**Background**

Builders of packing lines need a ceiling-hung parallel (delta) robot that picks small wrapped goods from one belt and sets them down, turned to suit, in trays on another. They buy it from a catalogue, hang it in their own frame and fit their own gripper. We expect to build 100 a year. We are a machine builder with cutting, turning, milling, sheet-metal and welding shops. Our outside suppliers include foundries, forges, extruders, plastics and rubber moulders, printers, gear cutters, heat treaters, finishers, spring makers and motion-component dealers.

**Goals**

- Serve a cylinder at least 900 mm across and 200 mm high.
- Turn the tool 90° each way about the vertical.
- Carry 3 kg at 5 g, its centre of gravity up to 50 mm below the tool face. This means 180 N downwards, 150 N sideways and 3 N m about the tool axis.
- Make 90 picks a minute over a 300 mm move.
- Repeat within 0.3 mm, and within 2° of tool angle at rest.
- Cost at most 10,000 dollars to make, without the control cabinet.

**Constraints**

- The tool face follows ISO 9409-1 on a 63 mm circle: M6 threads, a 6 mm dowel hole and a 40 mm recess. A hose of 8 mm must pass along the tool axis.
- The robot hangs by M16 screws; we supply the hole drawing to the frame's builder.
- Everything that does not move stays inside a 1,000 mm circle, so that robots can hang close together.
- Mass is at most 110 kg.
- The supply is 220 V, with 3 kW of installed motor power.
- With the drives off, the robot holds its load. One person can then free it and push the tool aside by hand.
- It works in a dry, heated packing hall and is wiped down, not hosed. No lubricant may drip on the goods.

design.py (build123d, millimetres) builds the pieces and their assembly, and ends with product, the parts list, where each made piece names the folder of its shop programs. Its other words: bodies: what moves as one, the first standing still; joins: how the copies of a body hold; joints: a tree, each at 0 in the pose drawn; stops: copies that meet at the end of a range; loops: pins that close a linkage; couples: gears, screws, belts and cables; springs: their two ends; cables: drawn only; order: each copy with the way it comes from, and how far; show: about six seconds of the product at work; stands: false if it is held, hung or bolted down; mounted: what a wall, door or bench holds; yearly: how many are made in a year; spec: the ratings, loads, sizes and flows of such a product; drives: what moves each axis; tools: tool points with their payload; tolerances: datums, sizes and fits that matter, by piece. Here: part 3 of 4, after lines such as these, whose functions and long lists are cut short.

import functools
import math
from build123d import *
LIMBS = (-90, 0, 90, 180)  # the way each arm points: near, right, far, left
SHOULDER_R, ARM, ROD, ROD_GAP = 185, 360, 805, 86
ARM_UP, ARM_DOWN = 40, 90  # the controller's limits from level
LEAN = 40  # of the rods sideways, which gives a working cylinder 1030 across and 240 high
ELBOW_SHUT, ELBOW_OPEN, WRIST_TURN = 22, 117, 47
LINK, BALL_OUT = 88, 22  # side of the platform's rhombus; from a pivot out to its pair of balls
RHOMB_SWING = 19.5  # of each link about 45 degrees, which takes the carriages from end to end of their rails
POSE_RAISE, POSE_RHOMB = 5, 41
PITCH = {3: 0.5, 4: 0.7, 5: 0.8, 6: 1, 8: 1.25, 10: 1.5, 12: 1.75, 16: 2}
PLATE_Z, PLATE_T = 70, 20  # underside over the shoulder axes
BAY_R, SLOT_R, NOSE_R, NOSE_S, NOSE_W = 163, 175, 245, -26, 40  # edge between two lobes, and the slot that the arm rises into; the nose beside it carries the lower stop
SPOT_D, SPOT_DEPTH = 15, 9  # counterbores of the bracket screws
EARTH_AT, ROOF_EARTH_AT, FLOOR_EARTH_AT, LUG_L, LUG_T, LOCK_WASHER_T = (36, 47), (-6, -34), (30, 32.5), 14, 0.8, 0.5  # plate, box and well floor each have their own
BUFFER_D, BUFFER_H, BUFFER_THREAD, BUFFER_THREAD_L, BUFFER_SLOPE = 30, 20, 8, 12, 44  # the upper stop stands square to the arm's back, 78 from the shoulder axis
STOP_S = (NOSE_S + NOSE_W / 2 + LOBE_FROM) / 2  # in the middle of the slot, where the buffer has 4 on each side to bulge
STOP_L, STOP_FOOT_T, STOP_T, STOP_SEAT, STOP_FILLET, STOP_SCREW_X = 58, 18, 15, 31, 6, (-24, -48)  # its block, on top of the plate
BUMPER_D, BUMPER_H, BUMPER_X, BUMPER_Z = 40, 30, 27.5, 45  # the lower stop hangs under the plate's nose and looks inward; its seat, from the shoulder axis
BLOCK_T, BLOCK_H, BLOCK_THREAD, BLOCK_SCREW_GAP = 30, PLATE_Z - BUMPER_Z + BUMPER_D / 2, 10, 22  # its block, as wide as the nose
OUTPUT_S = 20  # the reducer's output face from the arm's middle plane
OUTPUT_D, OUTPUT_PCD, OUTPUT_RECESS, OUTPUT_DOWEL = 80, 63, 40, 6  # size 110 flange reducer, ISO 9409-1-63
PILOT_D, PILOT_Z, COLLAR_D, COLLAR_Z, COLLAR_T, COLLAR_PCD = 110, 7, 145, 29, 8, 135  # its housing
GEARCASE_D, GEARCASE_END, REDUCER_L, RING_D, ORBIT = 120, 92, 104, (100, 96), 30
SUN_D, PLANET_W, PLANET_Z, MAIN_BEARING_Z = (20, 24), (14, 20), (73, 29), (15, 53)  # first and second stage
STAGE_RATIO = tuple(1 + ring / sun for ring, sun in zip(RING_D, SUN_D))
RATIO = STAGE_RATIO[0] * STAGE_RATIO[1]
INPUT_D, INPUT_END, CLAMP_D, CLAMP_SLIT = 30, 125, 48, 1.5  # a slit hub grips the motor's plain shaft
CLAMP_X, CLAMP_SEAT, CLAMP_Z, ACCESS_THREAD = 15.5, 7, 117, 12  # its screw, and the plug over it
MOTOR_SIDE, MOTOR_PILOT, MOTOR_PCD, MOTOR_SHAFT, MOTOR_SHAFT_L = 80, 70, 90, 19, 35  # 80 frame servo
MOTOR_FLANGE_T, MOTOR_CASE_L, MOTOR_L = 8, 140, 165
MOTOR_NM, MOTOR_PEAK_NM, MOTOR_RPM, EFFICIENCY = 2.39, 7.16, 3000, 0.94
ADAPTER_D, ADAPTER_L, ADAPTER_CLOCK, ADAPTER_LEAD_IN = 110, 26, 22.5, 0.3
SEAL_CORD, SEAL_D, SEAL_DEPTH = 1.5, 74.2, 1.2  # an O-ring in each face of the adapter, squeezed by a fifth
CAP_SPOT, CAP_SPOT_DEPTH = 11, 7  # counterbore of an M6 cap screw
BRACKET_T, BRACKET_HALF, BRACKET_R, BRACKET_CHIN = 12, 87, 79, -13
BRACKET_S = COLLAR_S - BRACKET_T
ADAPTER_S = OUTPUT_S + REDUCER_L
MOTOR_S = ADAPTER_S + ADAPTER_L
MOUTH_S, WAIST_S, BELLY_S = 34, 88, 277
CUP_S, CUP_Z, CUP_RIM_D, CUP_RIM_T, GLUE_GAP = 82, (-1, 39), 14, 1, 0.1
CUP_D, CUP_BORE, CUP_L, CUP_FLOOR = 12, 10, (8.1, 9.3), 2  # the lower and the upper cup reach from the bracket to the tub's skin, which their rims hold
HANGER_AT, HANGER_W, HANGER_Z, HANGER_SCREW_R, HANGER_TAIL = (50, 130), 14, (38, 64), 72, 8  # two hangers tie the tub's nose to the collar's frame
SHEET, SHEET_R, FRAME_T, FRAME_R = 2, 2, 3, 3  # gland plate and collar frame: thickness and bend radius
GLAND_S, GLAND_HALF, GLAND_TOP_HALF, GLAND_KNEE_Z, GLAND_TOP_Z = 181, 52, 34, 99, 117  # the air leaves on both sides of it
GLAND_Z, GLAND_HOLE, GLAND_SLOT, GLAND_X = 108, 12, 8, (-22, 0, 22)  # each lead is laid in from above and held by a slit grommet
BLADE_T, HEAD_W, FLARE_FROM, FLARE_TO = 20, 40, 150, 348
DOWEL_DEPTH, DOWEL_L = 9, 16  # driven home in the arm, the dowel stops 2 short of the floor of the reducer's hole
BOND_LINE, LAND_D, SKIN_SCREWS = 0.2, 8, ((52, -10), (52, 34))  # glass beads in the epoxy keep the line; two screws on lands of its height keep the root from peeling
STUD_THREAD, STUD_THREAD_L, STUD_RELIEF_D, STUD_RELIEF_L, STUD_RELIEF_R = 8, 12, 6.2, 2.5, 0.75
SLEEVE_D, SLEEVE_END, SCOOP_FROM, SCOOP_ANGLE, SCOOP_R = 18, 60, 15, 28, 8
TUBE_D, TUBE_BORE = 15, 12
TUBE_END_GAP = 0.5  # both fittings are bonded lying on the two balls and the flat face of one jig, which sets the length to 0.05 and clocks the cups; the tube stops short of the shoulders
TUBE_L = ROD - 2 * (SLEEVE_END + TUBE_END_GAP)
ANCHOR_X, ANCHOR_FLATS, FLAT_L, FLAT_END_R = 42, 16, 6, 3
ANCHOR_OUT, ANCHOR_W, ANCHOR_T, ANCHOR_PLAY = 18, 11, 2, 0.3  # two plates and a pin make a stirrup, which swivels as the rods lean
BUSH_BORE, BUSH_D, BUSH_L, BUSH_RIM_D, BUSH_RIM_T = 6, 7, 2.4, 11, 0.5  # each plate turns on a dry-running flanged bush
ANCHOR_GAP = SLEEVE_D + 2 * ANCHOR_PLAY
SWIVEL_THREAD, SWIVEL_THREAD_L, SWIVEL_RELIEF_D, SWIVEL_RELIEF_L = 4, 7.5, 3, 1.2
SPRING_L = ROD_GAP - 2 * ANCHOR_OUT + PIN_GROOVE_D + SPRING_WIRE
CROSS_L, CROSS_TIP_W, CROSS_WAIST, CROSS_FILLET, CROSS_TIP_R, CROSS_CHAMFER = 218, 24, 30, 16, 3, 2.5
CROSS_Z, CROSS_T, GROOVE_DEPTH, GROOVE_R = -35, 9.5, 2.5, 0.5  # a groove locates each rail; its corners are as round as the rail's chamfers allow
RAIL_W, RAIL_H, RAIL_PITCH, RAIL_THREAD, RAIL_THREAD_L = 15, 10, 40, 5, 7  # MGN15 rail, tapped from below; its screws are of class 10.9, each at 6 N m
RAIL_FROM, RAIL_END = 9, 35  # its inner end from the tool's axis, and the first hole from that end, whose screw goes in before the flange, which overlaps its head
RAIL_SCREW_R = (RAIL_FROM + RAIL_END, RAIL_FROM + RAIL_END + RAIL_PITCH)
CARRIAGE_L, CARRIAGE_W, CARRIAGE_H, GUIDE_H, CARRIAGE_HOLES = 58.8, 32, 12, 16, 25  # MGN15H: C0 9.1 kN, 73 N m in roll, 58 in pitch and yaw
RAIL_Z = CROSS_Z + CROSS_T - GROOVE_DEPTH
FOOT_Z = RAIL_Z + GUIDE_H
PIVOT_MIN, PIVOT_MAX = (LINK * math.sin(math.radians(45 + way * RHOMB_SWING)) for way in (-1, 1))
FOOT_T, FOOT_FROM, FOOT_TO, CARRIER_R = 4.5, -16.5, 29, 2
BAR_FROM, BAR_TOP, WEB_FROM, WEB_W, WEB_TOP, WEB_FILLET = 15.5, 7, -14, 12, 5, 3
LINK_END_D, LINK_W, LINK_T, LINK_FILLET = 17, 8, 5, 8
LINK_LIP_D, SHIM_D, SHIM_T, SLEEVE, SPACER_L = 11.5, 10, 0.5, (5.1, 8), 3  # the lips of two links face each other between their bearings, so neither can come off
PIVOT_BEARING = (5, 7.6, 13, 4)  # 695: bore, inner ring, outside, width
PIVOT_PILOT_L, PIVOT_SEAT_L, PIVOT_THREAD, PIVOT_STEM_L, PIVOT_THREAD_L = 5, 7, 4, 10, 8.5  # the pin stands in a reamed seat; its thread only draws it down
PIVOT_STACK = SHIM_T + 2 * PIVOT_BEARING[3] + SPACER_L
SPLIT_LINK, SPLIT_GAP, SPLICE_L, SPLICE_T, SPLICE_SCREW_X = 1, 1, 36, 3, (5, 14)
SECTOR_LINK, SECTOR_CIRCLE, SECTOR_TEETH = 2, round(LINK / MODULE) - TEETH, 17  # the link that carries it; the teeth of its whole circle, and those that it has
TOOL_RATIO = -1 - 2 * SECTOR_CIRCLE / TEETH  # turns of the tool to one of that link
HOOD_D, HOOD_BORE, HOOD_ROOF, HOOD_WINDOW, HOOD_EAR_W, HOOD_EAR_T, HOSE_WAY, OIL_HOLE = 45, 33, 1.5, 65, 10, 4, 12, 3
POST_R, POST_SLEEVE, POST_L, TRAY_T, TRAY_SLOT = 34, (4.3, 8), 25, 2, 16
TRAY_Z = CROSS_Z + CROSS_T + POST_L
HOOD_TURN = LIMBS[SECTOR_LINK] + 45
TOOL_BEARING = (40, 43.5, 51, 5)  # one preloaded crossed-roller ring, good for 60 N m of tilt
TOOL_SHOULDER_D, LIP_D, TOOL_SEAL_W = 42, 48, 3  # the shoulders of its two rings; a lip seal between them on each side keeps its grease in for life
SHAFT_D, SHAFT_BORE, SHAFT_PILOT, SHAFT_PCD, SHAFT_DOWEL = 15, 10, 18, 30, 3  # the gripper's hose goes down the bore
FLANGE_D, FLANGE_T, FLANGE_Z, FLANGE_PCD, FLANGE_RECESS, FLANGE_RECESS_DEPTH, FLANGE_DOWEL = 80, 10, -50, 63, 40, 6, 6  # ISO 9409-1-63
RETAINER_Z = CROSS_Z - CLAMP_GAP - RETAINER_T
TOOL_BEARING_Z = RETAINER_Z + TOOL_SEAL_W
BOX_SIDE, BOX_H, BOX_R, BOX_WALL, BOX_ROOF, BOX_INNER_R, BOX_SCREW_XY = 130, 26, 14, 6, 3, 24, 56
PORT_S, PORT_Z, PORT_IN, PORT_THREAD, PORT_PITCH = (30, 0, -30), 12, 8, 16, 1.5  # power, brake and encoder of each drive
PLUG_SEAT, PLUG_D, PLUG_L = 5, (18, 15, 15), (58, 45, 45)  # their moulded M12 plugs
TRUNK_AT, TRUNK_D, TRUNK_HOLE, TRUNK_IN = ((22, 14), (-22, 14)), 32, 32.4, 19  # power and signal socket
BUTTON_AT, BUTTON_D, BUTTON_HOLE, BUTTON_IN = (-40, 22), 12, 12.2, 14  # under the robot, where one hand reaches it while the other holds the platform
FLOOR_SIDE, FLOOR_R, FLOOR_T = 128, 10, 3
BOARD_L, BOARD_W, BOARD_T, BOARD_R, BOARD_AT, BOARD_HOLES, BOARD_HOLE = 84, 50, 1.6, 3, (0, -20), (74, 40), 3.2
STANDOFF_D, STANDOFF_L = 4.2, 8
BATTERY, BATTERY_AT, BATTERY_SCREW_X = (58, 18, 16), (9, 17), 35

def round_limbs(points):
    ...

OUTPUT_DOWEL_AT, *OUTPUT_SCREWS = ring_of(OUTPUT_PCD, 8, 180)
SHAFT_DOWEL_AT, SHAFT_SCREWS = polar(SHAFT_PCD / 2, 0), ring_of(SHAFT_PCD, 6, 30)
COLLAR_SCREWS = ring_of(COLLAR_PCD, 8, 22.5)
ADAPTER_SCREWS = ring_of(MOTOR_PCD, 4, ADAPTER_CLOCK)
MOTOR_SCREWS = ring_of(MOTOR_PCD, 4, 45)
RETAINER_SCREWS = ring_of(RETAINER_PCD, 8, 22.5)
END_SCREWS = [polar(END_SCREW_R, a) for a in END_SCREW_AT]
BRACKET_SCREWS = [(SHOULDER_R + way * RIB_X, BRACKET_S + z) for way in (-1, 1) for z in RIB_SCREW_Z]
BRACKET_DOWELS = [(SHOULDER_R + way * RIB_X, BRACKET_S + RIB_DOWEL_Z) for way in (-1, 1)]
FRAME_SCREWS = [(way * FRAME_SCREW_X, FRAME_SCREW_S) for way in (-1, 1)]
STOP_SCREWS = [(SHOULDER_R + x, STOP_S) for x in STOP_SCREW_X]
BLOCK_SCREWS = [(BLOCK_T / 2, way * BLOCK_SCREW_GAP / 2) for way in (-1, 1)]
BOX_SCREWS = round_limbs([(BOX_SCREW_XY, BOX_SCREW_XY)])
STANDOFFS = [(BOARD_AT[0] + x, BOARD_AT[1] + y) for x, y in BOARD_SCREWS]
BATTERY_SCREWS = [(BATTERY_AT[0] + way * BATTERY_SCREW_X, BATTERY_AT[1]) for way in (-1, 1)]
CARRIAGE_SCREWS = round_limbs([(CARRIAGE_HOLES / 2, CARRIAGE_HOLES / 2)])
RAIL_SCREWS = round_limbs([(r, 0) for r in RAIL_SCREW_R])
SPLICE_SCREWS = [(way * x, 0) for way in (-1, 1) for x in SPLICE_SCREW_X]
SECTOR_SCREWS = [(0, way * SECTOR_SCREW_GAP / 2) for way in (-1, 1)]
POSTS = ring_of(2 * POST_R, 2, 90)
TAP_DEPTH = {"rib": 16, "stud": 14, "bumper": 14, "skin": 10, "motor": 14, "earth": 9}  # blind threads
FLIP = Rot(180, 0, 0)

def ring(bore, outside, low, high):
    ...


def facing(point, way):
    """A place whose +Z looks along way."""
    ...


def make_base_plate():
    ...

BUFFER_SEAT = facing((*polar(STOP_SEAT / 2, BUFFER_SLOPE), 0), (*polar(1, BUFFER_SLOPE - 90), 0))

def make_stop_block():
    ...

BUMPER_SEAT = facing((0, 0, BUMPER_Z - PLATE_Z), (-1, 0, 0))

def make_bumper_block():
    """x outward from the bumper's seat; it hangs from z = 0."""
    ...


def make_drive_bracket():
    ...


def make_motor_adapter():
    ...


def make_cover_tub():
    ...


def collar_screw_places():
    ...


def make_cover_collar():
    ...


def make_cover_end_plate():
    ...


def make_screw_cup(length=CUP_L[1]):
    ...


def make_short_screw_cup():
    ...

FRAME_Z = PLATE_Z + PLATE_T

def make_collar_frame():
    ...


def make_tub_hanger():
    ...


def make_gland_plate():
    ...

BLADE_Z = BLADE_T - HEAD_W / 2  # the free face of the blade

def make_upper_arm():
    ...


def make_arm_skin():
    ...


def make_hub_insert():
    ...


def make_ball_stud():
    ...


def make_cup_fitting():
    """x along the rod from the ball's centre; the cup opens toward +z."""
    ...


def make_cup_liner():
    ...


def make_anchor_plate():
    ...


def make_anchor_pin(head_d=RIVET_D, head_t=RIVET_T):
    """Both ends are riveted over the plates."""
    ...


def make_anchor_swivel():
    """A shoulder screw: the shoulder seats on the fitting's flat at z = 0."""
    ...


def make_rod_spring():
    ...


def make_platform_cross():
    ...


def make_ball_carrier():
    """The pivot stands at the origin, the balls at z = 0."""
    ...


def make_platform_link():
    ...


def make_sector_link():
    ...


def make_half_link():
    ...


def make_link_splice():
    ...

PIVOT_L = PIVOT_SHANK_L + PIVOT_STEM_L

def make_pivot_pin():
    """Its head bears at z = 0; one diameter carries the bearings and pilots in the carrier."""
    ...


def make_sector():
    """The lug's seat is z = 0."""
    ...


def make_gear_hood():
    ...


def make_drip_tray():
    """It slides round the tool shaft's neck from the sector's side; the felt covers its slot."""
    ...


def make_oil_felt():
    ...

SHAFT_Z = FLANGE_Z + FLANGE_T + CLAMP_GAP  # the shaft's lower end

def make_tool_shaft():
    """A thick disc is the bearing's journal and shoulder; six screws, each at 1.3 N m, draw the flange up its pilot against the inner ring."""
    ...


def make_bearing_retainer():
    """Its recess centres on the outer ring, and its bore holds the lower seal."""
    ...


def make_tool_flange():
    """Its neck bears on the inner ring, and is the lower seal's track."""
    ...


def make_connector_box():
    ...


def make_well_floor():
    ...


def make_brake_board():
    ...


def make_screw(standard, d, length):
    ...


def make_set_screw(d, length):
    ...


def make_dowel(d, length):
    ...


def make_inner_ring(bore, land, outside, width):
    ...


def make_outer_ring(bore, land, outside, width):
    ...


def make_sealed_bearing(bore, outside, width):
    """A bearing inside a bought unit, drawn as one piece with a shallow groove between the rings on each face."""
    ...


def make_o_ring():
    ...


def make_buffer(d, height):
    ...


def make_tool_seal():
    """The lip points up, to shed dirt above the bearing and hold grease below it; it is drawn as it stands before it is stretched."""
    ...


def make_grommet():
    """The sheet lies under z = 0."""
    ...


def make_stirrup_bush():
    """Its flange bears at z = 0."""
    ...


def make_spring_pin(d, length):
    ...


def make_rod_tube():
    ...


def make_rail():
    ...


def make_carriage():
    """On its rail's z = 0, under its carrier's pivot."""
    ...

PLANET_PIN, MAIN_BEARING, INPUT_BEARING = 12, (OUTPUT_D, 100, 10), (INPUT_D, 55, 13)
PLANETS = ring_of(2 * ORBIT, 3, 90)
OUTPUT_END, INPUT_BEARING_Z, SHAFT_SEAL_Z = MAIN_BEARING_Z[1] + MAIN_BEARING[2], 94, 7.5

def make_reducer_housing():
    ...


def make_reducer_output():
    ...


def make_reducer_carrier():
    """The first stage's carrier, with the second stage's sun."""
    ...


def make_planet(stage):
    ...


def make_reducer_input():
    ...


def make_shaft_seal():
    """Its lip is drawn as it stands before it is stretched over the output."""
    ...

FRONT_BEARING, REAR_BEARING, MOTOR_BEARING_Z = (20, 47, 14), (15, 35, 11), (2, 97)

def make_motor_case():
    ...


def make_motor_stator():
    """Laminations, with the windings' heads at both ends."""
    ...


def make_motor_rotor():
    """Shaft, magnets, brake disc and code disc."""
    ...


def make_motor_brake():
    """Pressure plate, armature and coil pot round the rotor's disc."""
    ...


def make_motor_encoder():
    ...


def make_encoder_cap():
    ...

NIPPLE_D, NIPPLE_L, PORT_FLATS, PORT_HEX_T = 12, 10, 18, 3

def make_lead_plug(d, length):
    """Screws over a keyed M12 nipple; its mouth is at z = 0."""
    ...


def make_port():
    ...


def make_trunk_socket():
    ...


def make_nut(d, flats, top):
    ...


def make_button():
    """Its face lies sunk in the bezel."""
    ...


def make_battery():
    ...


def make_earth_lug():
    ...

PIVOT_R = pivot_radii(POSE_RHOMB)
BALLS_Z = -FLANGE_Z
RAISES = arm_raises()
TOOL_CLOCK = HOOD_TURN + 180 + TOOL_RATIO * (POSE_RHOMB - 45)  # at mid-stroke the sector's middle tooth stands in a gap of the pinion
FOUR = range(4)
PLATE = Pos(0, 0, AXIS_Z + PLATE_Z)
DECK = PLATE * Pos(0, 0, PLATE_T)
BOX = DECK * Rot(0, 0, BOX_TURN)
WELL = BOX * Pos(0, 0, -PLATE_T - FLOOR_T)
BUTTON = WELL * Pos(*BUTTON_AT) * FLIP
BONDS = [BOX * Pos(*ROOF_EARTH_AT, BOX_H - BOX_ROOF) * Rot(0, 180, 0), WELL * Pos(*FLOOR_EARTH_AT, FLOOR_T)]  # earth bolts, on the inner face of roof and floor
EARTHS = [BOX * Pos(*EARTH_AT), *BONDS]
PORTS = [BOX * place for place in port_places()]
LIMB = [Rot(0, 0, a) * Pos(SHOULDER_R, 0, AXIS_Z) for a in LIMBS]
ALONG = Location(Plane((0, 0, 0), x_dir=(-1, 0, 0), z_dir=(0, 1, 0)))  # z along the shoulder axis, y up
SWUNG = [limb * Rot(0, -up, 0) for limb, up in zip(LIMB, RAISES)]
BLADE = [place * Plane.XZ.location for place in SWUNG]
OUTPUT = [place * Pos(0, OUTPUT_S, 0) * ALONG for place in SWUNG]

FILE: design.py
BRACKET, REDUCER, ADAPTER, MOTOR, END_PLATE = ([limb * Pos(0, s, 0) * ALONG for limb in LIMB] for s in (BRACKET_S, OUTPUT_S, ADAPTER_S, MOTOR_S, MOUTH_S))
INPUT = [place * Rot(0, 0, 180) for place in REDUCER]  # as the hub stands for tightening its screw
STOPS = [limb * Pos(0, STOP_S, FRAME_Z) * Plane.XZ.location for limb in LIMB]
BLOCKS = [limb * Pos(BUMPER_X, NOSE_S, PLATE_Z) for limb in LIMB]
GLANDS = [limb * Pos(x, GLAND_S + SHEET, GLAND_Z) * ALONG for limb in LIMB for x in GLAND_X]
LOWER_CUPS, UPPER_CUPS = ([limb * facing((way * BRACKET_HALF, CUP_S, z), (way, 0, 0)) for limb in LIMB for way in (-1, 1)] for z in CUP_Z)
HANGERS = [limb * Pos(0, BELLY_S, FRAME_Z) * Rot(0, 0, a) for limb in LIMB for a in HANGER_AT]
PLATFORM = Pos(0, 0, BALLS_Z)
CROSS = PLATFORM * Pos(0, 0, CROSS_Z)
CARRIER = [PLATFORM * Rot(0, 0, a) * Pos(r, 0, 0) for a, r in zip(LIMBS, PIVOT_R)]
TOOL = PLATFORM * Rot(0, 0, TOOL_CLOCK)
BEARINGS = PLATFORM * Pos(0, 0, TOOL_BEARING_Z)
TRAY = PLATFORM * Rot(0, 0, HOOD_TURN) * Pos(0, 0, TRAY_Z)
HOOD = TRAY * Pos(0, 0, TRAY_T)
LINK_Z = (WEB_TOP + SHIM_T + LINK_T, WEB_TOP + PIVOT_STACK - LINK_T)  # the lips' faces: a lower link lies lip up, an upper one lip down
LINK_PLACE = [Location(Plane(CARRIER[k].position + Vector(0, 0, LINK_Z[k % 2]), x_dir=CARRIER[(k + 1) % 4].position - CARRIER[k].position, z_dir=(0, 0, 1 if k % 2 else -1))) for k in FOUR]
LINK_EYES = [place * Pos(x, 0, LINK_T - PIVOT_BEARING[3]) for place in LINK_PLACE for x in (0, LINK)]
PLAIN_LINKS = [k for k in FOUR if k not in (SPLIT_LINK, SECTOR_LINK)]
SPLICE = LINK_PLACE[SPLIT_LINK] * Pos(LINK / 2, 0, LINK_T)
SECTOR = LINK_PLACE[SECTOR_LINK] * Pos(LINK / 2, 0, LINK_T) * FLIP * Rot(0, 0, 90)
SIDES = [(k, way) for k in FOUR for way in (-1, 1)]  # the eight rods


def point(place, x=0, y=0, z=0):
    return (place * Pos(x, y, z)).position


def way_of(place, x=0, y=0, z=0):
    return point(place, x, y, z) - place.position


ELBOWS = [point(SWUNG[k], ARM, way * ROD_GAP / 2) for k, way in SIDES]
WRISTS = [point(CARRIER[k], BALL_OUT, way * ROD_GAP / 2) for k, way in SIDES]
RODS = [Location(Plane(top, x_dir=foot - top, z_dir=way_of(LIMB[k], y=-way))) for (k, way), top, foot in zip(SIDES, ELBOWS, WRISTS)]
FITTINGS = [rod * end for rod in RODS for end in (Pos(0, 0, 0), Pos(ROD, 0, 0) * Rot(0, 0, 180))]
ANCHORS = [fitting * Location(Plane((ANCHOR_X, way * ANCHOR_FLATS / 2, 0), x_dir=(0, 0, 1), z_dir=(0, way, 0))) for fitting in FITTINGS for way in (-1, 1)]
TIES = [(4 * k + end, 4 * k + 2 + end) for k in FOUR for end in (0, 1)]  # the two fittings that each spring draws together
SPRINGS = [FITTINGS[first] * Pos(ANCHOR_X, 0, (ROD_GAP - SPRING_L) / 2) for first, _ in TIES]
SCREWS = {"Bracket screw": ("ISO4762", 8, 25), "Reducer screw": ("ISO4762", 5, 18), "Adapter screw": ("ISO4762", 6, 30), "Motor screw": ("ISO4762", 6, 20), "Hub screw": ("ISO4762", 5, 20),
          "Arm screw": ("ISO4762", 6, 25), "Skin screw": ("ISO7380", 4, 10), "Stop screw": ("ISO4762", 8, 35), "Block screw": ("ISO4762", BLOCK_THREAD, 60), "End plate screw": ("ISO7380", 4, 12),
          "Tub screw": ("ISO7380", 5, 12), "Hanger screw": ("ISO7380", 4, 8), "Collar screw": ("ISO7380", 3, 8), "Frame screw": ("ISO7380", 5, 12), "Rail screw": ("ISO10642", RAIL_THREAD, 12),
          "Carrier screw": ("ISO4762", 3, 8), "Splice screw": ("ISO4762", 3, 8), "Sector screw": ("ISO4762", 4, 10), "Hood screw": ("ISO4762", 4, 40), "Retainer screw": ("ISO10642", 3, 12),
          "Flange screw": ("ISO10642", 3, 12), "Box screw": ("ISO7380", 5, 35), "Floor screw": ("ISO7380", 5, 10), "Board screw": ("ISO7380", 3, 6), "Battery screw": ("ISO7380", 3, 5),
          "Earth screw": ("ISO4762", 4, 8), "Earth bolt": ("ISO7380", 4, 10)}
SHAFT_DOWEL_L = 14
LEADS = {"Power lead": "K-coded, 4 poles and earth, 630 V 16 A", "Brake lead": "A-coded, 4 poles, 250 V 4 A", "Encoder lead": "A-coded, 8 poles, shielded, 30 V 2 A"}

if __name__ == "__main__":
    screw = {name: make_screw(*size) for name, size in SCREWS.items()}
    dowel, bracket, adapter, buffer, o_ring = make_dowel(OUTPUT_DOWEL, DOWEL_L), make_drive_bracket(), make_motor_adapter(), make_buffer(BUFFER_D, BUFFER_H), make_o_ring()
    housing, output, first_carrier, sun_shaft, shaft_seal = make_reducer_housing(), make_reducer_output(), make_reducer_carrier(), make_reducer_input(), make_shaft_seal()
    planets, main_bearing, input_bearing = [make_planet(stage) for stage in (0, 1)], make_sealed_bearing(*MAIN_BEARING), make_sealed_bearing(*INPUT_BEARING)
    case, stator, rotor, brake, encoder, encoder_cap = make_motor_case(), make_motor_stator(), make_motor_rotor(), make_motor_brake(), make_motor_encoder(), make_encoder_cap()
    front_bearing, rear_bearing, access_plug = make_sealed_bearing(*FRONT_BEARING), make_sealed_bearing(*REAR_BEARING), make_set_screw(ACCESS_THREAD, ACCESS_THREAD)
    stop_block, bumper_block, bumper = make_stop_block(), make_bumper_block(), make_buffer(BUMPER_D, BUMPER_H)
    tub, collar, end_plate, frame, gland_plate, grommet = make_cover_tub(), make_cover_collar(), make_cover_end_plate(), make_collar_frame(), make_gland_plate(), make_grommet()
    cup, short_cup, hanger = make_screw_cup(), make_short_screw_cup(), make_tub_hanger()
    arm, skin, insert, stud, fitting, liner, tube = make_upper_arm(), make_arm_skin(), make_hub_insert(), make_ball_stud(), make_cup_fitting(), make_cup_liner(), make_rod_tube()
    anchor_plate, anchor_pin, swivel, bush, spring = make_anchor_plate(), make_anchor_pin(), make_anchor_swivel(), make_stirrup_bush(), make_rod_spring()
    spacer, lug, lock_washer, earth_nut = ring(*SLEEVE, 0, SPACER_L), make_earth_lug(), ring(4.3, 8, 0, LOCK_WASHER_T), make_nut(4, 7, 3.2)
    rail, carriage, carrier, link, pivot_pin, shim = make_rail(), make_carriage(), make_ball_carrier(), make_platform_link(), make_pivot_pin(), ring(5, SHIM_D, 0, SHIM_T)
    half_link, post, tool_seal = make_half_link(), ring(*POST_SLEEVE, -POST_L, 0), make_tool_seal()
    pivot_inner, pivot_outer, plugs = make_inner_ring(*PIVOT_BEARING), make_outer_ring(*PIVOT_BEARING), [make_lead_plug(*size) for size in zip(PLUG_D, PLUG_L)]
    port, trunk, trunk_nut, standoff = make_port(), make_trunk_socket(), make_nut(TRUNK_D, 36, -3.5), ring(3, STANDOFF_D, 0, STANDOFF_L)
    assembly = Compound(children=[
        PLATE * make_base_plate(),  # Base plate-1
        *[place * bracket for place in BRACKET],  # Drive bracket
        *[DECK * Pos(*p, -SPOT_DEPTH) * screw["Bracket screw"] for p in round_limbs(BRACKET_SCREWS)],  # Bracket screw
        *[PLATE * Pos(*p, -DOWEL_DEPTH) * dowel for p in round_limbs(BRACKET_DOWELS)],  # Bracket dowel
        *[place * stop_block for place in STOPS],  # Stop block
        *[DECK * Pos(*p, STOP_FOOT_T) * screw["Stop screw"] for p in round_limbs(STOP_SCREWS)],  # Stop screw
        *[place * BUFFER_SEAT * buffer for place in STOPS],  # Buffer
        *[place * bumper_block for place in BLOCKS],  # Bumper block
        *[place * BUMPER_SEAT * bumper for place in BLOCKS],  # Bumper
        *[place * Pos(*p, -BLOCK_H) * FLIP * screw["Block screw"] for place in BLOCKS for p in BLOCK_SCREWS],  # Block screw
        *[place * housing for place in REDUCER],  # Reducer housing
        *[place * output for place in OUTPUT],  # Reducer output
        *[place * first_carrier for place in REDUCER],  # Reducer carrier
        *[place * sun_shaft for place in INPUT],  # Reducer input
        *[place * Pos(*p, PLANET_Z[0]) * planets[0] for place in REDUCER for p in PLANETS],  # First planet
        *[place * Pos(*p, PLANET_Z[1]) * planets[1] for place in OUTPUT for p in PLANETS],  # Second planet
        *[place * Pos(0, 0, z) * main_bearing for place in REDUCER for z in MAIN_BEARING_Z],  # Output bearing
        *[place * Pos(0, 0, INPUT_BEARING_Z) * input_bearing for place in REDUCER],  # Input bearing
        *[place * Pos(0, 0, SHAFT_SEAL_Z) * shaft_seal for place in REDUCER],  # Output seal
        *[place * Pos(*p, COLLAR_Z + COLLAR_T) * screw["Reducer screw"] for place in REDUCER for p in COLLAR_SCREWS],  # Reducer screw
        *[place * Pos(0, 0, z) * o_ring for place in ADAPTER for z in (SEAL_DEPTH / 2, ADAPTER_L - SEAL_DEPTH / 2)],  # Adapter seal
        *[place * adapter for place in ADAPTER],  # Motor adapter
        *[place * Pos(*p, ADAPTER_L - CAP_SPOT_DEPTH) * screw["Adapter screw"] for place in ADAPTER for p in ADAPTER_SCREWS],  # Adapter screw
        *[place * case for place in MOTOR],  # Motor case
        *[place * stator for place in MOTOR],  # Motor stator
        *[place * rotor for place in MOTOR],  # Motor rotor
        *[place * Pos(0, 0, MOTOR_BEARING_Z[0]) * front_bearing for place in MOTOR],  # Motor front bearing
        *[place * Pos(0, 0, MOTOR_BEARING_Z[1]) * rear_bearing for place in MOTOR],  # Motor rear bearing
        *[place * brake for place in MOTOR],  # Motor brake
        *[place * encoder for place in MOTOR],  # Motor encoder
        *[place * encoder_cap for place in MOTOR],  # Encoder cap
        *[place * Pos(*p, MOTOR_FLANGE_T) * screw["Motor screw"] for place in MOTOR for p in MOTOR_SCREWS],  # Motor screw
        *[place * facing((CLAMP_X, CLAMP_SEAT, CLAMP_Z), (0, 1, 0)) * screw["Hub screw"] for place in INPUT],  # Hub screw
        *[place * facing((CLAMP_X, ADAPTER_D / 2 - 5, CLAMP_Z), (0, 1, 0)) * access_plug for place in INPUT],  # Access plug
        *[place * end_plate for place in END_PLATE],  # Cover end plate
        *[place * Pos(*p) * FLIP * screw["End plate screw"] for place in END_PLATE for p in END_SCREWS],  # End plate screw
        *[limb * tub for limb in LIMB],  # Cover tub
        *[place * cup for place in UPPER_CUPS],  # Screw cup
        *[place * short_cup for place in LOWER_CUPS],  # Short screw cup
        *[place * Pos(0, 0, CUP_FLOOR) * screw["Tub screw"] for pair in zip(LOWER_CUPS, UPPER_CUPS) for place in pair],  # Tub screw
        *[place * hanger for place in HANGERS],  # Tub hanger
        *[place * Pos(HANGER_SCREW_R, 0, FRAME_T) * screw["Hanger screw"] for place in HANGERS],  # Hanger screw
        *[limb * Pos(0, 0, FRAME_Z) * frame for limb in LIMB],  # Collar frame
        *[limb * Pos(0, 0, FRAME_Z + FRAME_T) * gland_plate for limb in LIMB],  # Gland plate
        *[limb * Pos(*p, FRAME_Z + FRAME_T + SHEET) * screw["Frame screw"] for limb in LIMB for p in FRAME_SCREWS],  # Frame screw
        *[place * grommet for place in GLANDS],  # Grommet
        *[limb * collar for limb in LIMB],  # Cover collar
        *[limb * place * screw["Collar screw"] for limb in LIMB for place in collar_screw_places()],  # Collar screw
        *[place * arm for place in BLADE],  # Upper arm
        *[place * Pos(0, 0, -HEAD_W / 2) * skin for place in BLADE],  # Arm skin
        *[place * Pos(*p, -HEAD_W / 2) * FLIP * screw["Skin screw"] for place in BLADE for p in SKIN_SCREWS],  # Skin screw
        *[place * Pos(0, 0, BLADE_Z) * insert for place in BLADE],  # Hub insert
        *[place * Pos(*OUTPUT_DOWEL_AT, DOWEL_DEPTH - DOWEL_L - HEAD_W / 2) * dowel for place in BLADE],  # Arm dowel
        *[place * Pos(*p, BLADE_Z - CAP_SPOT_DEPTH) * screw["Arm screw"] for place in BLADE for p in OUTPUT_SCREWS],  # Arm screw
        *[SWUNG[k] * Pos(ARM, way * HEAD_W / 2, 0) * Rot(-90 * way, 0, 0) * stud for k, way in SIDES],  # Ball stud
        *[CARRIER[k] * Pos(BALL_OUT, way * HEAD_W / 2, 0) * Rot(-90 * way, 0, 0) * stud for k, way in SIDES],  # Ball stud
        *[rod * Pos(SLEEVE_END + TUBE_END_GAP, 0, 0) * Rot(0, 90, 0) * tube for rod in RODS],  # Rod tube
        *[place * fitting for place in FITTINGS],  # Cup fitting
        *[place * liner for place in FITTINGS],  # Cup liner
        *[place * Pos(0, 0, (ANCHOR_GAP - ANCHOR_FLATS) / 2) * anchor_plate for place in ANCHORS],  # Anchor plate
        *[place * Pos(0, 0, (ANCHOR_GAP - ANCHOR_FLATS) / 2 + ANCHOR_T) * bush for place in ANCHORS],  # Anchor bush
        *[place * swivel for place in ANCHORS],  # Anchor swivel
        *[place * Pos(ANCHOR_X, 0, ANCHOR_OUT) * Rot(90, 0, 0) * anchor_pin for place in FITTINGS],  # Anchor pin
        *[place * spring for place in SPRINGS],  # Rod spring
        CROSS * make_platform_cross(),  # Platform cross-1
        *[PLATFORM * Rot(0, 0, a) * Pos(0, 0, RAIL_Z) * rail for a in LIMBS],  # Guide rail
        *[CROSS * Pos(*p) * FLIP * screw["Rail screw"] for p in RAIL_SCREWS],  # Rail screw
        *[place * Pos(0, 0, RAIL_Z) * carriage for place in CARRIER],  # Guide carriage
        *[place * carrier for place in CARRIER],  # Ball carrier
        *[place * Pos(*p, FOOT_Z + FOOT_T) * screw["Carrier screw"] for place in CARRIER for p in CARRIAGE_SCREWS],  # Carrier screw
        *[LINK_PLACE[k] * link for k in PLAIN_LINKS],  # Platform link
        *[LINK_PLACE[SPLIT_LINK] * end * half_link for end in (Pos(0, 0, 0), Pos(LINK, 0, 0) * Rot(0, 0, 180))],  # Half link
        SPLICE * make_link_splice(),  # Link splice-1
        *[SPLICE * Pos(*p, SPLICE_T) * screw["Splice screw"] for p in SPLICE_SCREWS],  # Splice screw
        LINK_PLACE[SECTOR_LINK] * make_sector_link(),  # Sector link-1
        SECTOR * make_sector(),  # Sector-1
        *[SECTOR * Pos(*p, LINK_T) * screw["Sector screw"] for p in SECTOR_SCREWS],  # Sector screw
        *[place * pivot_outer for place in LINK_EYES],  # Pivot bearing outer
        *[place * pivot_inner for place in LINK_EYES],  # Pivot bearing inner
        *[place * Pos(0, 0, WEB_TOP) * shim for place in CARRIER],  # Pivot shim
        *[place * Pos(0, 0, WEB_TOP + SHIM_T + PIVOT_BEARING[3]) * spacer for place in CARRIER],  # Pivot spacer
        *[place * Pos(0, 0, WEB_TOP + PIVOT_STACK) * pivot_pin for place in CARRIER],  # Pivot pin
        *[TRAY * Pos(*p) * post for p in POSTS],  # Hood post
        TRAY * make_drip_tray(),  # Drip tray-1
        HOOD * make_gear_hood(),  # Gear hood-1
        HOOD * make_oil_felt(),  # Oil felt-1
        *[HOOD * Pos(*p, HOOD_EAR_T) * screw["Hood screw"] for p in POSTS],  # Hood screw
        BEARINGS * make_outer_ring(*TOOL_BEARING),  # Tool bearing outer-1
        BEARINGS * make_inner_ring(*TOOL_BEARING),  # Tool bearing inner-1
        *[BEARINGS * Pos(0, 0, z) * tool_seal for z in (-TOOL_SEAL_W, TOOL_BEARING[3])],  # Tool seal
        PLATFORM * Pos(0, 0, RETAINER_Z) * make_bearing_retainer(),  # Bearing retainer-1
        *[PLATFORM * Pos(*p, RETAINER_Z) * FLIP * screw["Retainer screw"] for p in RETAINER_SCREWS],  # Retainer screw
        TOOL * Pos(0, 0, SHAFT_Z) * make_tool_shaft(),  # Tool shaft-1
        TOOL * Pos(*SHAFT_DOWEL_AT, FLANGE_Z + FLANGE_RECESS_DEPTH) * make_spring_pin(SHAFT_DOWEL, SHAFT_DOWEL_L),  # Flange pin-1
        TOOL * Pos(0, 0, FLANGE_Z) * make_tool_flange(),  # Tool flange-1
        *[TOOL * Pos(*p, FLANGE_Z + FLANGE_RECESS_DEPTH) * FLIP * screw["Flange screw"] for p in SHAFT_SCREWS],  # Flange screw
        WELL * make_well_floor(),  # Well floor-1
        *[WELL * Pos(*p) * FLIP * screw["Floor screw"] for p in BOX_SCREWS],  # Floor screw
        *[WELL * Pos(*p) * standoff for p in STANDOFFS],  # Standoff
        WELL * Pos(*BOARD_AT, STANDOFF_L) * make_brake_board(),  # Brake board-1
        *[WELL * Pos(*p, STANDOFF_L + BOARD_T) * screw["Board screw"] for p in STANDOFFS],  # Board screw
        WELL * Pos(*BATTERY_AT, FLOOR_T) * make_battery(),  # Encoder battery-1
        *[WELL * Pos(*p, FLOOR_T + 2) * screw["Battery screw"] for p in BATTERY_SCREWS],  # Battery screw
        *[place * lock_washer for place in EARTHS],  # Toothed washer
        *[place * Pos(0, 0, LOCK_WASHER_T) * lug for place in EARTHS],  # Earth lug
        EARTHS[0] * Pos(0, 0, LUG_T + LOCK_WASHER_T) * screw["Earth screw"],  # Earth screw-1
        *[place * Pos(0, 0, -wall) * FLIP * screw["Earth bolt"] for place, wall in zip(BONDS, (BOX_ROOF, FLOOR_T))],  # Earth bolt
        *[place * Pos(0, 0, LUG_T + LOCK_WASHER_T) * earth_nut for place in BONDS],  # Earth nut
        BOX * make_connector_box(),  # Connector box-1
        *[BOX * Pos(*p, BOX_H) * screw["Box screw"] for p in BOX_SCREWS],  # Box screw
        *[place * port for place in PORTS[0::3]],  # Power lead socket
        *[place * port for place in PORTS[1::3]],  # Brake lead socket
        *[place * port for place in PORTS[2::3]],  # Encoder lead socket
        *[place * Pos(0, 0, PLUG_SEAT) * plugs[0] for place in PORTS[0::3]],  # Power lead plug
        *[place * Pos(0, 0, PLUG_SEAT) * plugs[1] for place in PORTS[1::3]],  # Brake lead plug
        *[place * Pos(0, 0, PLUG_SEAT) * plugs[2] for place in PORTS[2::3]],  # Encoder lead plug
        BOX * Pos(*TRUNK_AT[0], BOX_H) * trunk,  # Power socket-1
        BOX * Pos(*TRUNK_AT[1], BOX_H) * trunk,  # Signal socket-1
        *[BOX * Pos(*p, BOX_H - BOX_ROOF) * trunk_nut for p in TRUNK_AT],  # Socket nut
        BUTTON * make_button(),  # Release button-1
        BUTTON * Pos(0, 0, -FLOOR_T) * make_nut(BUTTON_D, 14, -2),  # Button nut-1
    ])


# ---------------------------------------------------------------- product
def xyz(v):
    return [round(c, 5) for c in v]


def of(piece, k, each=1):
    """The copies of a piece that belong to the k-th of its groups."""
    return [f"{piece}-{k * each + n + 1}" for n in range(each)]


def one(piece, k=0):
    return f"{piece}-{k + 1}"


def made(piece, material, finish, **more):
    return {piece: {"folder": piece.lower().replace(" ", "_"), "material": material, "finish": finish, **more}}


def part_of(unit, material, finish, grams, **more):
    return {"bought": unit, "material": material, "finish": finish, "grams": grams, **more}


def thread(d, start, end, male=False, pitch=None):
    return {"male": male, "d": d, "pitch": pitch or PITCH[d], "from": xyz(start), "to": xyz(end)}


REDUCER_UNIT = "planetary reducer, flange output, clamping hub, size 110, two stages 30:1, reduced backlash 1 arcmin"
MOTOR_UNIT = "AC servo motor 220 V 750 W, 80 frame, 2.39 N m, plain shaft, flying leads, with 24 V brake and 23-bit absolute encoder"
GUIDE_UNIT = f"miniature linear guide MGN15H, lightly preloaded, rail {CROSS_L / 2 - RAIL_FROM:g} long, tapped M{RAIL_THREAD} from below at a pitch of {RAIL_PITCH}, first hole {RAIL_END} from the end"
TOOL_BEARING_UNIT = "crossed-roller bearing 40 x 51 x 5, preloaded"
BLACK, ANODISED, WHITE, BRIGHT = "#141414 paint", "#141414 anodised", "#f1f1ee plastic", "stainless steel"
PLUG_THREAD = [thread(NIPPLE_D, (0, 0, 0), (0, 0, NIPPLE_L - 2), pitch=1)]

PORT_THREADS = [thread(PORT_THREAD, (0, 0, 0), (0, 0, -PORT_IN), True, PORT_PITCH), thread(NIPPLE_D, (0, 0, PORT_HEX_T + NIPPLE_L), (0, 0, PORT_HEX_T), True, 1)]

pieces = {
    **made("Base plate", "structural steel S355", BLACK),
    **made("Drive bracket", "aluminium A356", BLACK),
    **made("Motor adapter", "aluminium 6061-T6", "aluminium"),
    **made("Cover tub", "ABS", WHITE),
    **made("Cover collar", "ABS", WHITE),
    **made("Cover end plate", "aluminium 5052-H32", "#b4b4b0 paint"),
    **made("Screw cup", "aluminium 6061-T6", ANODISED),
    **made("Collar frame", "stainless steel 304", BRIGHT),
    **made("Gland plate", "stainless steel 304", "#d8d8d5 paint"),
    **made("Upper arm", "aluminium 7075-T6", "#262624 paint", threads=[thread(STUD_THREAD, (ARM, 0, way * HEAD_W / 2), (ARM, 0, way * (HEAD_W / 2 - TAP_DEPTH["stud"]))) for way in (-1, 1)]),
    **made("Hub insert", "aluminium 6061-T6", ANODISED),
    **made("Ball stud", "stainless steel 420", BRIGHT, threads=[thread(STUD_THREAD, (0, 0, -STUD_RELIEF_L), (0, 0, -STUD_THREAD_L), True)]),
    **made("Cup fitting", "aluminium 6061-T6", "#30322f anodised", threads=[thread(SWIVEL_THREAD, (ANCHOR_X, -ANCHOR_FLATS / 2, 0), (ANCHOR_X, ANCHOR_FLATS / 2, 0))]),
    **made("Cup liner", "acetal (POM)", "#b5a85c plastic", flexible=True),
    **made("Anchor plate", "stainless steel 304", "blackened steel"),
    **made("Anchor pin", "stainless steel 304", BRIGHT, set=True),
    **made("Anchor swivel", "brass C360", "brass", threads=[thread(SWIVEL_THREAD, (0, 0, -SWIVEL_RELIEF_L), (0, 0, -SWIVEL_THREAD_L), True)]),
    **made("Rod spring", "spring steel", "blackened steel"),
    **made("Platform cross", "aluminium 7075-T6", ANODISED),
    **made("Ball carrier", "aluminium 7075-T6", ANODISED, threads=[thread(PIVOT_THREAD, (0, 0, WEB_TOP - PIVOT_SEAT_L), (0, 0, FOOT_Z))]
           + [thread(STUD_THREAD, (BALL_OUT, way * HEAD_W / 2, 0), (BALL_OUT, way * (HEAD_W / 2 - TAP_DEPTH["stud"]), 0)) for way in (-1, 1)]),
    **made("Platform link", "aluminium 7075-T6", ANODISED),
    **made("Pivot pin", "alloy steel 42CrMo4", "blackened steel", threads=[thread(PIVOT_THREAD, (0, 0, PIVOT_THREAD_L - PIVOT_L), (0, 0, -PIVOT_L), True)]),
    **made("Sector", "alloy steel 42CrMo4", "blackened steel"),
    **made("Tool shaft", "alloy steel 42CrMo4", "blackened steel"),
    **made("Bearing retainer", "aluminium 6061-T6", ANODISED),
    **made("Tool flange", "aluminium 7075-T6", "#55565a anodised"),
    **made("Connector box", "aluminium 6061-T6", ANODISED),
    **made("Well floor", "aluminium 5052-H32", ANODISED),
    **made("Brake board", "FR4", "green plastic"),
    **made("Arm skin", "aluminium 7075-T6", "#262624 paint"),
    **made("Stop block", "aluminium 6061-T6", ANODISED),
    **made("Short screw cup", "aluminium 6061-T6", ANODISED),
    **made("Tub hanger", "stainless steel 304", BRIGHT),
    **made("Bumper block", "structural steel S355", "blackened steel"),
    **made("Sector link", "aluminium 7075-T6", ANODISED),
    **made("Half link", "aluminium 7075-T6", ANODISED),
    **made("Link splice", "stainless steel 304", "blackened steel"),
    **made("Gear hood", "aluminium 6061-T6", ANODISED),
    **made("Drip tray", "aluminium 5052-H32", ANODISED),
    **made("Oil felt", "felt", "grey felt"),
    **{name: {"bought": f"{standard} M{d}x{length}", "finish": "zinc steel" if name == "Rail screw" else "blackened steel"} for name, (standard, d, length) in SCREWS.items()},
    **{name: {"bought": f"ISO2338 {OUTPUT_DOWEL}x{DOWEL_L}"} for name in ("Bracket dowel", "Arm dowel")},
    "Flange pin": part_of(f"slotted spring pin ISO 8752 {SHAFT_DOWEL} x {SHAFT_DOWEL_L}", "spring steel", "blackened steel", 0.5),
    "Access plug": {"bought": f"ISO4026 M{ACCESS_THREAD}x{ACCESS_THREAD}"},
    "Adapter seal": {"bought": f"ORING {MOTOR_PILOT}x{SEAL_CORD}"},
    "Earth nut": {"bought": "ISO4032 M4"},
    "Standoff": {"bought": f"STANDOFF M3x{STANDOFF_L}"},
    **{f"Pivot bearing {side}": {"bought": "BEARING 695"} for side in ("inner", "outer")},
    **{f"Tool bearing {side}": part_of(TOOL_BEARING_UNIT, "steel", "steel", grams) for side, grams in (("inner", 9), ("outer", 18))},
    "Pivot shim": part_of("shim ring DIN 988 5 x 10 x 0.5", "steel", "steel", 0.2),
    "Pivot spacer": part_of(f"spacer sleeve M5, {SLEEVE[1]} across, {SPACER_L} long", "steel", "steel", 0.7),
    "Hood post": part_of(f"spacer sleeve M4, {POST_SLEEVE[1]} across, {POST_L} long", "aluminium", ANODISED, 2.4),
    "Tool seal": part_of(f"thin-section shaft seal NBR {TOOL_SHOULDER_D} x {LIP_D} x {TOOL_SEAL_W}, single lip", "rubber NBR", "black rubber", 1.5),
    **{name: part_of(f"polyurethane buffer 90 Shore A, {d} x {height} with stud M{BUFFER_THREAD} x {BUFFER_THREAD_L}", "rubber", "black rubber", grams,
                     threads=[thread(BUFFER_THREAD, (0, 0, 0), (0, 0, -BUFFER_THREAD_L), True)]) for name, d, height, grams in (("Buffer", BUFFER_D, BUFFER_H, 32), ("Bumper", BUMPER_D, BUMPER_H, 68))},
    "Grommet": part_of(f"slit rubber grommet for a {GLAND_HOLE} hole in {SHEET} sheet, leads of 6 to 7", "rubber", "black rubber", 0.8),
    "Anchor bush": part_of(f"dry-running flanged polymer bush {BUSH_BORE} x {BUSH_D} x {BUSH_L}, flange {BUSH_RIM_D} x {BUSH_RIM_T}", "plastic", "black plastic", 0.07),
    "Rod tube": part_of(f"carbon-fibre tube {TUBE_D} x {TUBE_BORE}, roll-wrapped, {TUBE_L:g} long", "carbon fibre", "#2a2a28 plastic", 68),
    "Guide rail": part_of(GUIDE_UNIT, "stainless steel", BRIGHT, 106, threads=[thread(RAIL_THREAD, (r, 0, 0), (r, 0, RAIL_THREAD_L)) for r in RAIL_SCREW_R]),
    "Guide carriage": part_of(GUIDE_UNIT, "stainless steel", "blackened steel", 92, threads=[thread(3, (*p, GUIDE_H), (*p, GUIDE_H - 4)) for p in CARRIAGE_SCREWS]),
    "Reducer housing": part_of(REDUCER_UNIT, "steel", "blackened steel", 3200, threads=[thread(6, (*p, REDUCER_L), (*p, REDUCER_L - 13)) for p in ADAPTER_SCREWS]),
    "Reducer output": part_of(REDUCER_UNIT, "steel", "steel", 1800, threads=[thread(6, (-x, y, 0), (-x, y, 14)) for x, y in OUTPUT_SCREWS]),
    "Reducer carrier": part_of(REDUCER_UNIT, "steel", "steel", 510),
    "Reducer input": part_of(REDUCER_UNIT, "steel", "steel", 290, threads=[thread(5, (CLAMP_X, -CLAMP_SLIT / 2, CLAMP_Z), (CLAMP_X, -16, CLAMP_Z))]),
    "First planet": part_of(REDUCER_UNIT, "steel", "steel", 120),
    "Second planet": part_of(REDUCER_UNIT, "steel", "steel", 135),
    "Output bearing": part_of(REDUCER_UNIT, "steel", "steel", 150),
    "Input bearing": part_of(REDUCER_UNIT, "steel", "steel", 115),
    "Output seal": part_of(REDUCER_UNIT, "rubber NBR", "black rubber", 25),
    "Motor case": part_of(MOTOR_UNIT, "aluminium", BLACK, 900),
    "Motor stator": part_of(MOTOR_UNIT, "steel", "copper", 1250),
    "Motor rotor": part_of(MOTOR_UNIT, "steel", "steel", 850),
    "Motor front bearing": part_of(MOTOR_UNIT, "steel", "steel", 105),
    "Motor rear bearing": part_of(MOTOR_UNIT, "steel", "steel", 45),
    "Motor brake": part_of(MOTOR_UNIT, "steel", "zinc steel", 550),
    "Motor encoder": part_of(MOTOR_UNIT, "plastic", "green plastic", 45),
    "Encoder cap": part_of(MOTOR_UNIT, "plastic", "black plastic", 75),
    **{f"{name} plug": part_of(f"M12 plug moulded onto the motor's lead, {kind}", "plastic", "black plastic", grams, threads=PLUG_THREAD) for (name, kind), grams in zip(LEADS.items(), (30, 16, 18))},
    **{f"{name} socket": part_of(f"M12 panel socket with pigtail, thread M{PORT_THREAD} x {PORT_PITCH}, {kind}", "brass", "blackened steel", 20, threads=PORT_THREADS) for name, kind in LEADS.items()},
    **{name: part_of(what, "brass", "blackened steel", 75, threads=[thread(TRUNK_D, (0, 0, 0), (0, 0, -10), True, 1.5)])
       for name, what in (("Power socket", "keyed panel socket M32, 18 poles and leading earth, 400 V 16 A"), ("Signal socket", "keyed shielded panel socket M32, 19 poles, 60 V 5 A"))},
    "Socket nut": part_of("panel nut M32 x 1.5", "brass", "brass", 10, threads=[thread(TRUNK_D, (0, 0, 0), (0, 0, -3.5), pitch=1.5)]),
    "Release button": part_of("sealed push button with sunk face, 12 mm panel type, momentary, 36 V 3 A", "brass", BRIGHT, 9, threads=[thread(BUTTON_D, (0, 0, 0), (0, 0, -10), True, 0.75)]),
    "Button nut": part_of("panel nut M12 x 0.75", "brass", "brass", 1, threads=[thread(BUTTON_D, (0, 0, 0), (0, 0, -2), pitch=0.75)]),
    "Encoder battery": part_of("encoder battery box with lithium thionyl chloride cell 3.6 V 2.4 Ah, not rechargeable, with fuse and blocking diode", "plastic", "black plastic", 30),
    "Toothed washer": part_of("toothed lock washer DIN 6797 A 4.3", "spring steel", "zinc steel", 0.1),
    "Earth lug": part_of("ring terminal M4, 1.5 mm2", "copper", "tin", 1),
}

REDUCER_PARTS = {"Reducer housing": 1, "Reducer output": 1, "Reducer carrier": 1, "Reducer input": 1, "First planet": 3, "Second planet": 3, "Output bearing": 2, "Input bearing": 1, "Output seal": 1}
MOTOR_PARTS = dict.fromkeys(("Motor case", "Motor stator", "Motor rotor", "Motor front bearing", "Motor rear bearing", "Motor brake", "Motor encoder", "Encoder cap"), 1)
ROD_PARTS = {"Rod tube": 1, "Cup fitting": 2, "Cup liner": 2, "Anchor swivel": 4}
STIRRUP_PARTS = {"Anchor plate": 2, "Anchor bush": 2, "Anchor pin": 1}
ROD_NAME = [f"rod {k + 1}{'a' if way < 0 else 'b'}" for k, way in SIDES]
Z_UP, Z_DOWN = [0, 0, 1], [0, 0, -1]


def all_of(parts, k):
    return [copy for piece, each in parts.items() for copy in of(piece, k, each)]


def eyes_on(k):
    """The two link eyes that sit on the k-th pivot, lower one first."""
    return [2 * k, (2 * k - 1) % 8][::-1 if k % 2 else 1]


EYE_OF = [bar for pair in (["Platform link-1"] * 2, of("Half link", 0, 2), ["Sector link-1"] * 2, ["Platform link-2"] * 2) for bar in pair]  # the bar that holds each of the eight bearings

bodies = {"base": ["Base plate-1"]}
for k in FOUR:
    bodies[f"arm {k + 1}"] = all_of({"Upper arm": 1, "Arm skin": 1, "Skin screw": 2, "Hub insert": 1, "Arm dowel": 1, "Arm screw": 7, "Ball stud": 2, "Reducer output": 1, "Second planet": 3}, k)
    bodies[f"first stage {k + 1}"] = all_of({"Reducer carrier": 1, "First planet": 3}, k)
    bodies[f"rotor {k + 1}"] = all_of({"Motor rotor": 1, "Reducer input": 1, "Hub screw": 1}, k)
    bodies[f"carrier {k + 1}"] = (all_of({"Ball carrier": 1, "Guide carriage": 1, "Carrier screw": 4, "Pivot pin": 1, "Pivot shim": 1, "Pivot spacer": 1}, k) + of("Ball stud", 4 + k, 2)
                                  + [one("Pivot bearing inner", eye) for eye in eyes_on(k)])
    bodies[f"link {k + 1}"] = sorted({*EYE_OF[2 * k:2 * k + 2]}) + of("Pivot bearing outer", k, 2)
bodies[f"link {SPLIT_LINK + 1}"] += all_of({"Link splice": 1, "Splice screw": 4}, 0)
bodies[f"link {SECTOR_LINK + 1}"] += all_of({"Sector": 1, "Sector screw": 2}, 0)
bodies.update({name: all_of(ROD_PARTS, n) for n, name in enumerate(ROD_NAME)})
for n, ends in enumerate(TIES):  # a spring keeps its length in every pose, so it swings as one with its two stirrups
    bodies[f"tie {n + 1}"] = [one("Rod spring", n), *[copy for end in ends for copy in all_of(STIRRUP_PARTS, end)]]
bodies["cross"] = all_of({"Platform cross": 1, "Guide rail": 4, "Rail screw": 8, "Tool bearing outer": 1, "Tool seal": 2, "Bearing retainer": 1, "Retainer screw": 8, "Hood post": 2, "Drip tray": 1,
                          "Gear hood": 1, "Oil felt": 1, "Hood screw": 2}, 0)
bodies["tool"] = all_of({"Tool shaft": 1, "Tool flange": 1, "Flange pin": 1, "Flange screw": 6, "Tool bearing inner": 1}, 0)

# Every thread of the drives, arms, rods and platform is locked with anaerobic compound, which also seals the access plugs; no join says so
joins = [
    *[[one("Hub insert", k), one("Upper arm", k), "press"] for k in FOUR],
    *[[one("Arm dowel", k), one("Upper arm", k), "press"] for k in FOUR],  # the dowels of arms and brackets are only m6 in H7; blind holes keep them in
    *[[one("Bracket dowel", n), one("Drive bracket", n // 2), "press"] for n in range(8)],
    *[[one("Reducer input", k), one("Motor rotor", k), "clamp"] for k in FOUR],
    *[[one("Arm skin", k), one("Upper arm", k), "glue"] for k in FOUR],
    *[[one(piece, n), one("Cover tub", n // 2), "glue"] for piece in ("Screw cup", "Short screw cup", "Tub hanger") for n in range(8)],
    *[[one("Cup fitting", n), one("Rod tube", n // 2), "glue"] for n in range(16)],
    *[[one("Cup liner", n), one("Cup fitting", n), "press"] for n in range(16)],
    *[[one("Anchor bush", n), one("Anchor plate", n), "press"] for n in range(32)],
    *[[one("Anchor pin", n // 2), one("Anchor plate", n), "stake"] for n in range(32)],
    *[[one("Pivot bearing outer", n), bar, "press"] for n, bar in enumerate(EYE_OF)],
    *[[one("Tool seal", n), seat, "press"] for n, seat in enumerate(("Bearing retainer-1", "Platform cross-1"))],
    *[[one("Standoff", n), "Well floor-1", "press"] for n in FOUR],
    *[["Flange pin-1", copy, "press"] for copy in ("Tool shaft-1", "Tool flange-1")],
]

SWING = {"tilt": [-LEAN, LEAN], "lean": [-LEAN, LEAN]}  # the two together are a rod's lean; the ties keep it from spinning
# An arm reaches the ends of its range only together with the others: the controller also keeps every rod within its lean
joints, loops, couples, drives, stops = [], [], [], [], []
for k in FOUR:
    n, axis, up = k + 1, xyz(way_of(LIMB[k], y=1)), RAISES[k]
    joints += [{"name": f"shoulder {n}", "type": "hinge", "on": "base", "moves": f"arm {n}", "at": xyz(OUTPUT[k].position), "axis": axis, "range": [round(up - ARM_UP, 2), round(up + ARM_DOWN, 2)]},
               {"name": f"first stage {n}", "type": "hinge", "on": "base", "moves": f"first stage {n}", "at": xyz(point(REDUCER[k], z=OUTPUT_END)), "axis": axis},
               {"name": f"rotor {n}", "type": "hinge", "on": "base", "moves": f"rotor {n}", "at": xyz(MOTOR[k].position), "axis": axis}]
    couples += [{"follows": f"first stage {n}", "drive": f"shoulder {n}", "ratio": STAGE_RATIO[1], "between": [one("Reducer carrier", k), one("Reducer output", k)], "unit": True},
                {"follows": f"rotor {n}", "drive": f"first stage {n}", "ratio": STAGE_RATIO[0], "between": [one("Reducer input", k), one("Reducer carrier", k)], "unit": True}]
    drives.append({"joint": f"shoulder {n}", "by": [one("Motor stator", k), one("Motor rotor", k)], "rated": round(MOTOR_NM * RATIO * EFFICIENCY), "peak": round(MOTOR_PEAK_NM * RATIO * EFFICIENCY),
                   "speed": MOTOR_RPM * 6 / RATIO, "brake": True})
for n, (k, way) in enumerate(SIDES):
    joints.append({"name": f"elbow {ROD_NAME[n][4:]}", "type": "ball", "on": f"arm {k + 1}", "moves": ROD_NAME[n], "at": xyz(ELBOWS[n]), "axis": xyz(way_of(RODS[n], z=1)),
                   "range": {**SWING, "turn": sorted((way * ELBOW_OPEN, -way * ELBOW_SHUT))}})
    if n:
        loops.append({"between": [ROD_NAME[n], f"carrier {k + 1}"], "type": "ball", "at": xyz(WRISTS[n])})
for n, ends in enumerate(TIES):
    first, second = (FITTINGS[end] * Pos(ANCHOR_X, 0, 0) for end in ends)
    axis = xyz(way_of(first, y=1))
    joints.append({"name": f"tie {n + 1}", "type": "hinge", "on": ROD_NAME[ends[0] // 2], "moves": f"tie {n + 1}", "at": xyz(first.position), "axis": axis, "range": [-LEAN, LEAN]})
    loops.append({"between": [f"tie {n + 1}", ROD_NAME[ends[1] // 2]], "at": xyz(point(second, y=(ANCHOR_GAP + ANCHOR_T) / 2)), "axis": axis})
joints.append({"name": "wrist 1a", "type": "ball", "on": ROD_NAME[0], "moves": "carrier 1", "at": xyz(WRISTS[0]), "axis": xyz(way_of(RODS[0], z=1)), "range": {**SWING, "turn": [-WRIST_TURN, WRIST_TURN]}})
for k in FOUR:
    n, travel = k + 1, [round(PIVOT_MIN - PIVOT_R[k], 3), round(PIVOT_MAX - PIVOT_R[k], 3)]
    on, moves, way = ("cross", f"carrier {n}", 1) if k else ("carrier 1", "cross", -1)
    joints.append({"name": f"slide {n}", "type": "slide", "on": on, "moves": moves, "at": xyz(point(CARRIER[k], z=RAIL_Z + RAIL_H)), "axis": xyz(way_of(CARRIER[k], way)), "range": travel})
    stops += [{"joint": f"slide {n}", "at": travel[0], "between": [one("Ball carrier", k), "Tool shaft-1"]},
              {"joint": f"slide {n}", "at": travel[1], "between": [one("Ball carrier", (k + 1) % 4), "Tool shaft-1"]}]
for k in FOUR:
    swing = sorted((-1) ** k * (45 + way * RHOMB_SWING - POSE_RHOMB) for way in (-1, 1))
    joints.append({"name": f"pivot {k + 1}", "type": "hinge", "on": f"carrier {k + 1}", "moves": f"link {k + 1}", "at": xyz(LINK_EYES[2 * k].position), "axis": Z_UP, "range": swing})
    loops.append({"between": [f"link {k + 1}", f"carrier {(k + 1) % 4 + 1}"], "at": xyz(LINK_EYES[2 * k + 1].position), "axis": Z_UP})
TOOL_RANGE = sorted(round(TOOL_RATIO * (45 + way * RHOMB_SWING - POSE_RHOMB), 2) for way in (-1, 1))
joints.append({"name": "tool", "type": "hinge", "on": "cross", "moves": "tool", "at": xyz(CROSS.position), "axis": Z_UP, "range": TOOL_RANGE})
couples.append({"follows": "tool", "drive": f"pivot {SECTOR_LINK + 1}", "ratio": TOOL_RATIO, "between": ["Tool shaft-1", "Sector-1"], "planet": True})

springs = [{"copy": one("Rod spring", n), "from": [f"tie {n + 1}", xyz(place.position)], "to": [f"tie {n + 1}", xyz(point(place, z=SPRING_L))]} for n, place in enumerate(SPRINGS)]


def lead(d, finish, place, *marks):
    return {"d": d, "finish": finish, "through": [["base", xyz(point(place, *at)), xyz(way_of(place, *heading).normalized())] for at, heading in marks]}


def to_trunk(port, socket, z):
    """A pigtail from the inner end of a lead socket to the side of a trunk socket."""
    inward = way_of(port, z=-1)
    start, centre = point(port, z=-PORT_IN), Vector(*socket, PORT_Z)
    heading = (centre - start - inward * 14).normalized()
    return (start, inward), (centre - heading * TRUNK_D / 2 + Vector(0, 0, z), heading)


BOARD_TOP = STANDOFF_L + BOARD_T - FLOOR_T - PLATE_T  # from the plate's top
BOARD_PLUGS = {"J1": (0, -16), **{f"J{k + 2}": (15 * k - 22.5, 15) for k in FOUR}, "J6": (-37.5, -4)}  # supply, the brakes of drives 1 to 4, button; on the board
ON_BOARD = {name: ((BOARD_AT[0] + x, BOARD_AT[1] + y, BOARD_TOP), Z_DOWN) for name, (x, y) in BOARD_PLUGS.items()}
# Supply, from the cabinet, which holds the mains breaker, the controller, four current-limiting amplifiers and the two-channel stop relay. At a stop the amplifiers brake the motors
# electrically, then the relay removes torque and drops the brakes; without power the amplifiers short the windings, so that a released platform sinks slowly:
#   motor power  amplifier 1 to 4, 220 V three-phase, 4.8 A rated and 14 A peak each: power socket, pigtail, lead socket, the motor's 6.5 mm lead (4 x 1 mm2)
#   brakes       24 V 2 A: the brake output of amplifier n on the power socket, board J1 pin n + 1, a 200 V diode, J(n + 1), pigtail to the socket of drive n, 6 mm lead (2 x 0.75 mm2),
#                brake coil 0.4 A, clamped at 40 V so that it drops out fast
#   release      the button on J6 (24 V, 5 mA) turns on a 100 V transistor, which feeds all four coils through a 3 A fuse and 200 V diodes, from a 24 V that is live only with the cabinet's
#                key switch at RELEASE and no stop pressed; that position bars the drives. With one coil at its clamp and another fed, transistor and diodes block 66 V at most
#   encoders     5 V 0.2 A and a serial pair from each amplifier, 3.6 V from the battery: signal socket, pigtail, 6 mm shielded lead, encoder
#   earth        power socket to a lug each on base plate, connector box and well floor, and by the fourth core to each motor
#   heat         about 80 W a drive at rated rms torque and the mean speed of picking (motor 55, reducer 15, brake 10): through adapter, reducer and bracket into the plate, and with the air
#                from the end plate's slots out of the collar's open end; the amplifiers watch I2t and the encoders' temperature
BRAKE_WAYS = ([((-12, -24, 8), (-1, 1, 0))], [((36, -8, 8), (-1, -0.3, 0)), ((10, -13, 5), (-1, 0, 0))], [((0, 14, 4), (0, -1, -0.2))], [((-36, -8, 12), (1, -0.3, 0)), ((0, -19, 2), (1, 0, -0.1))])  # round the trunk sockets
cables = []
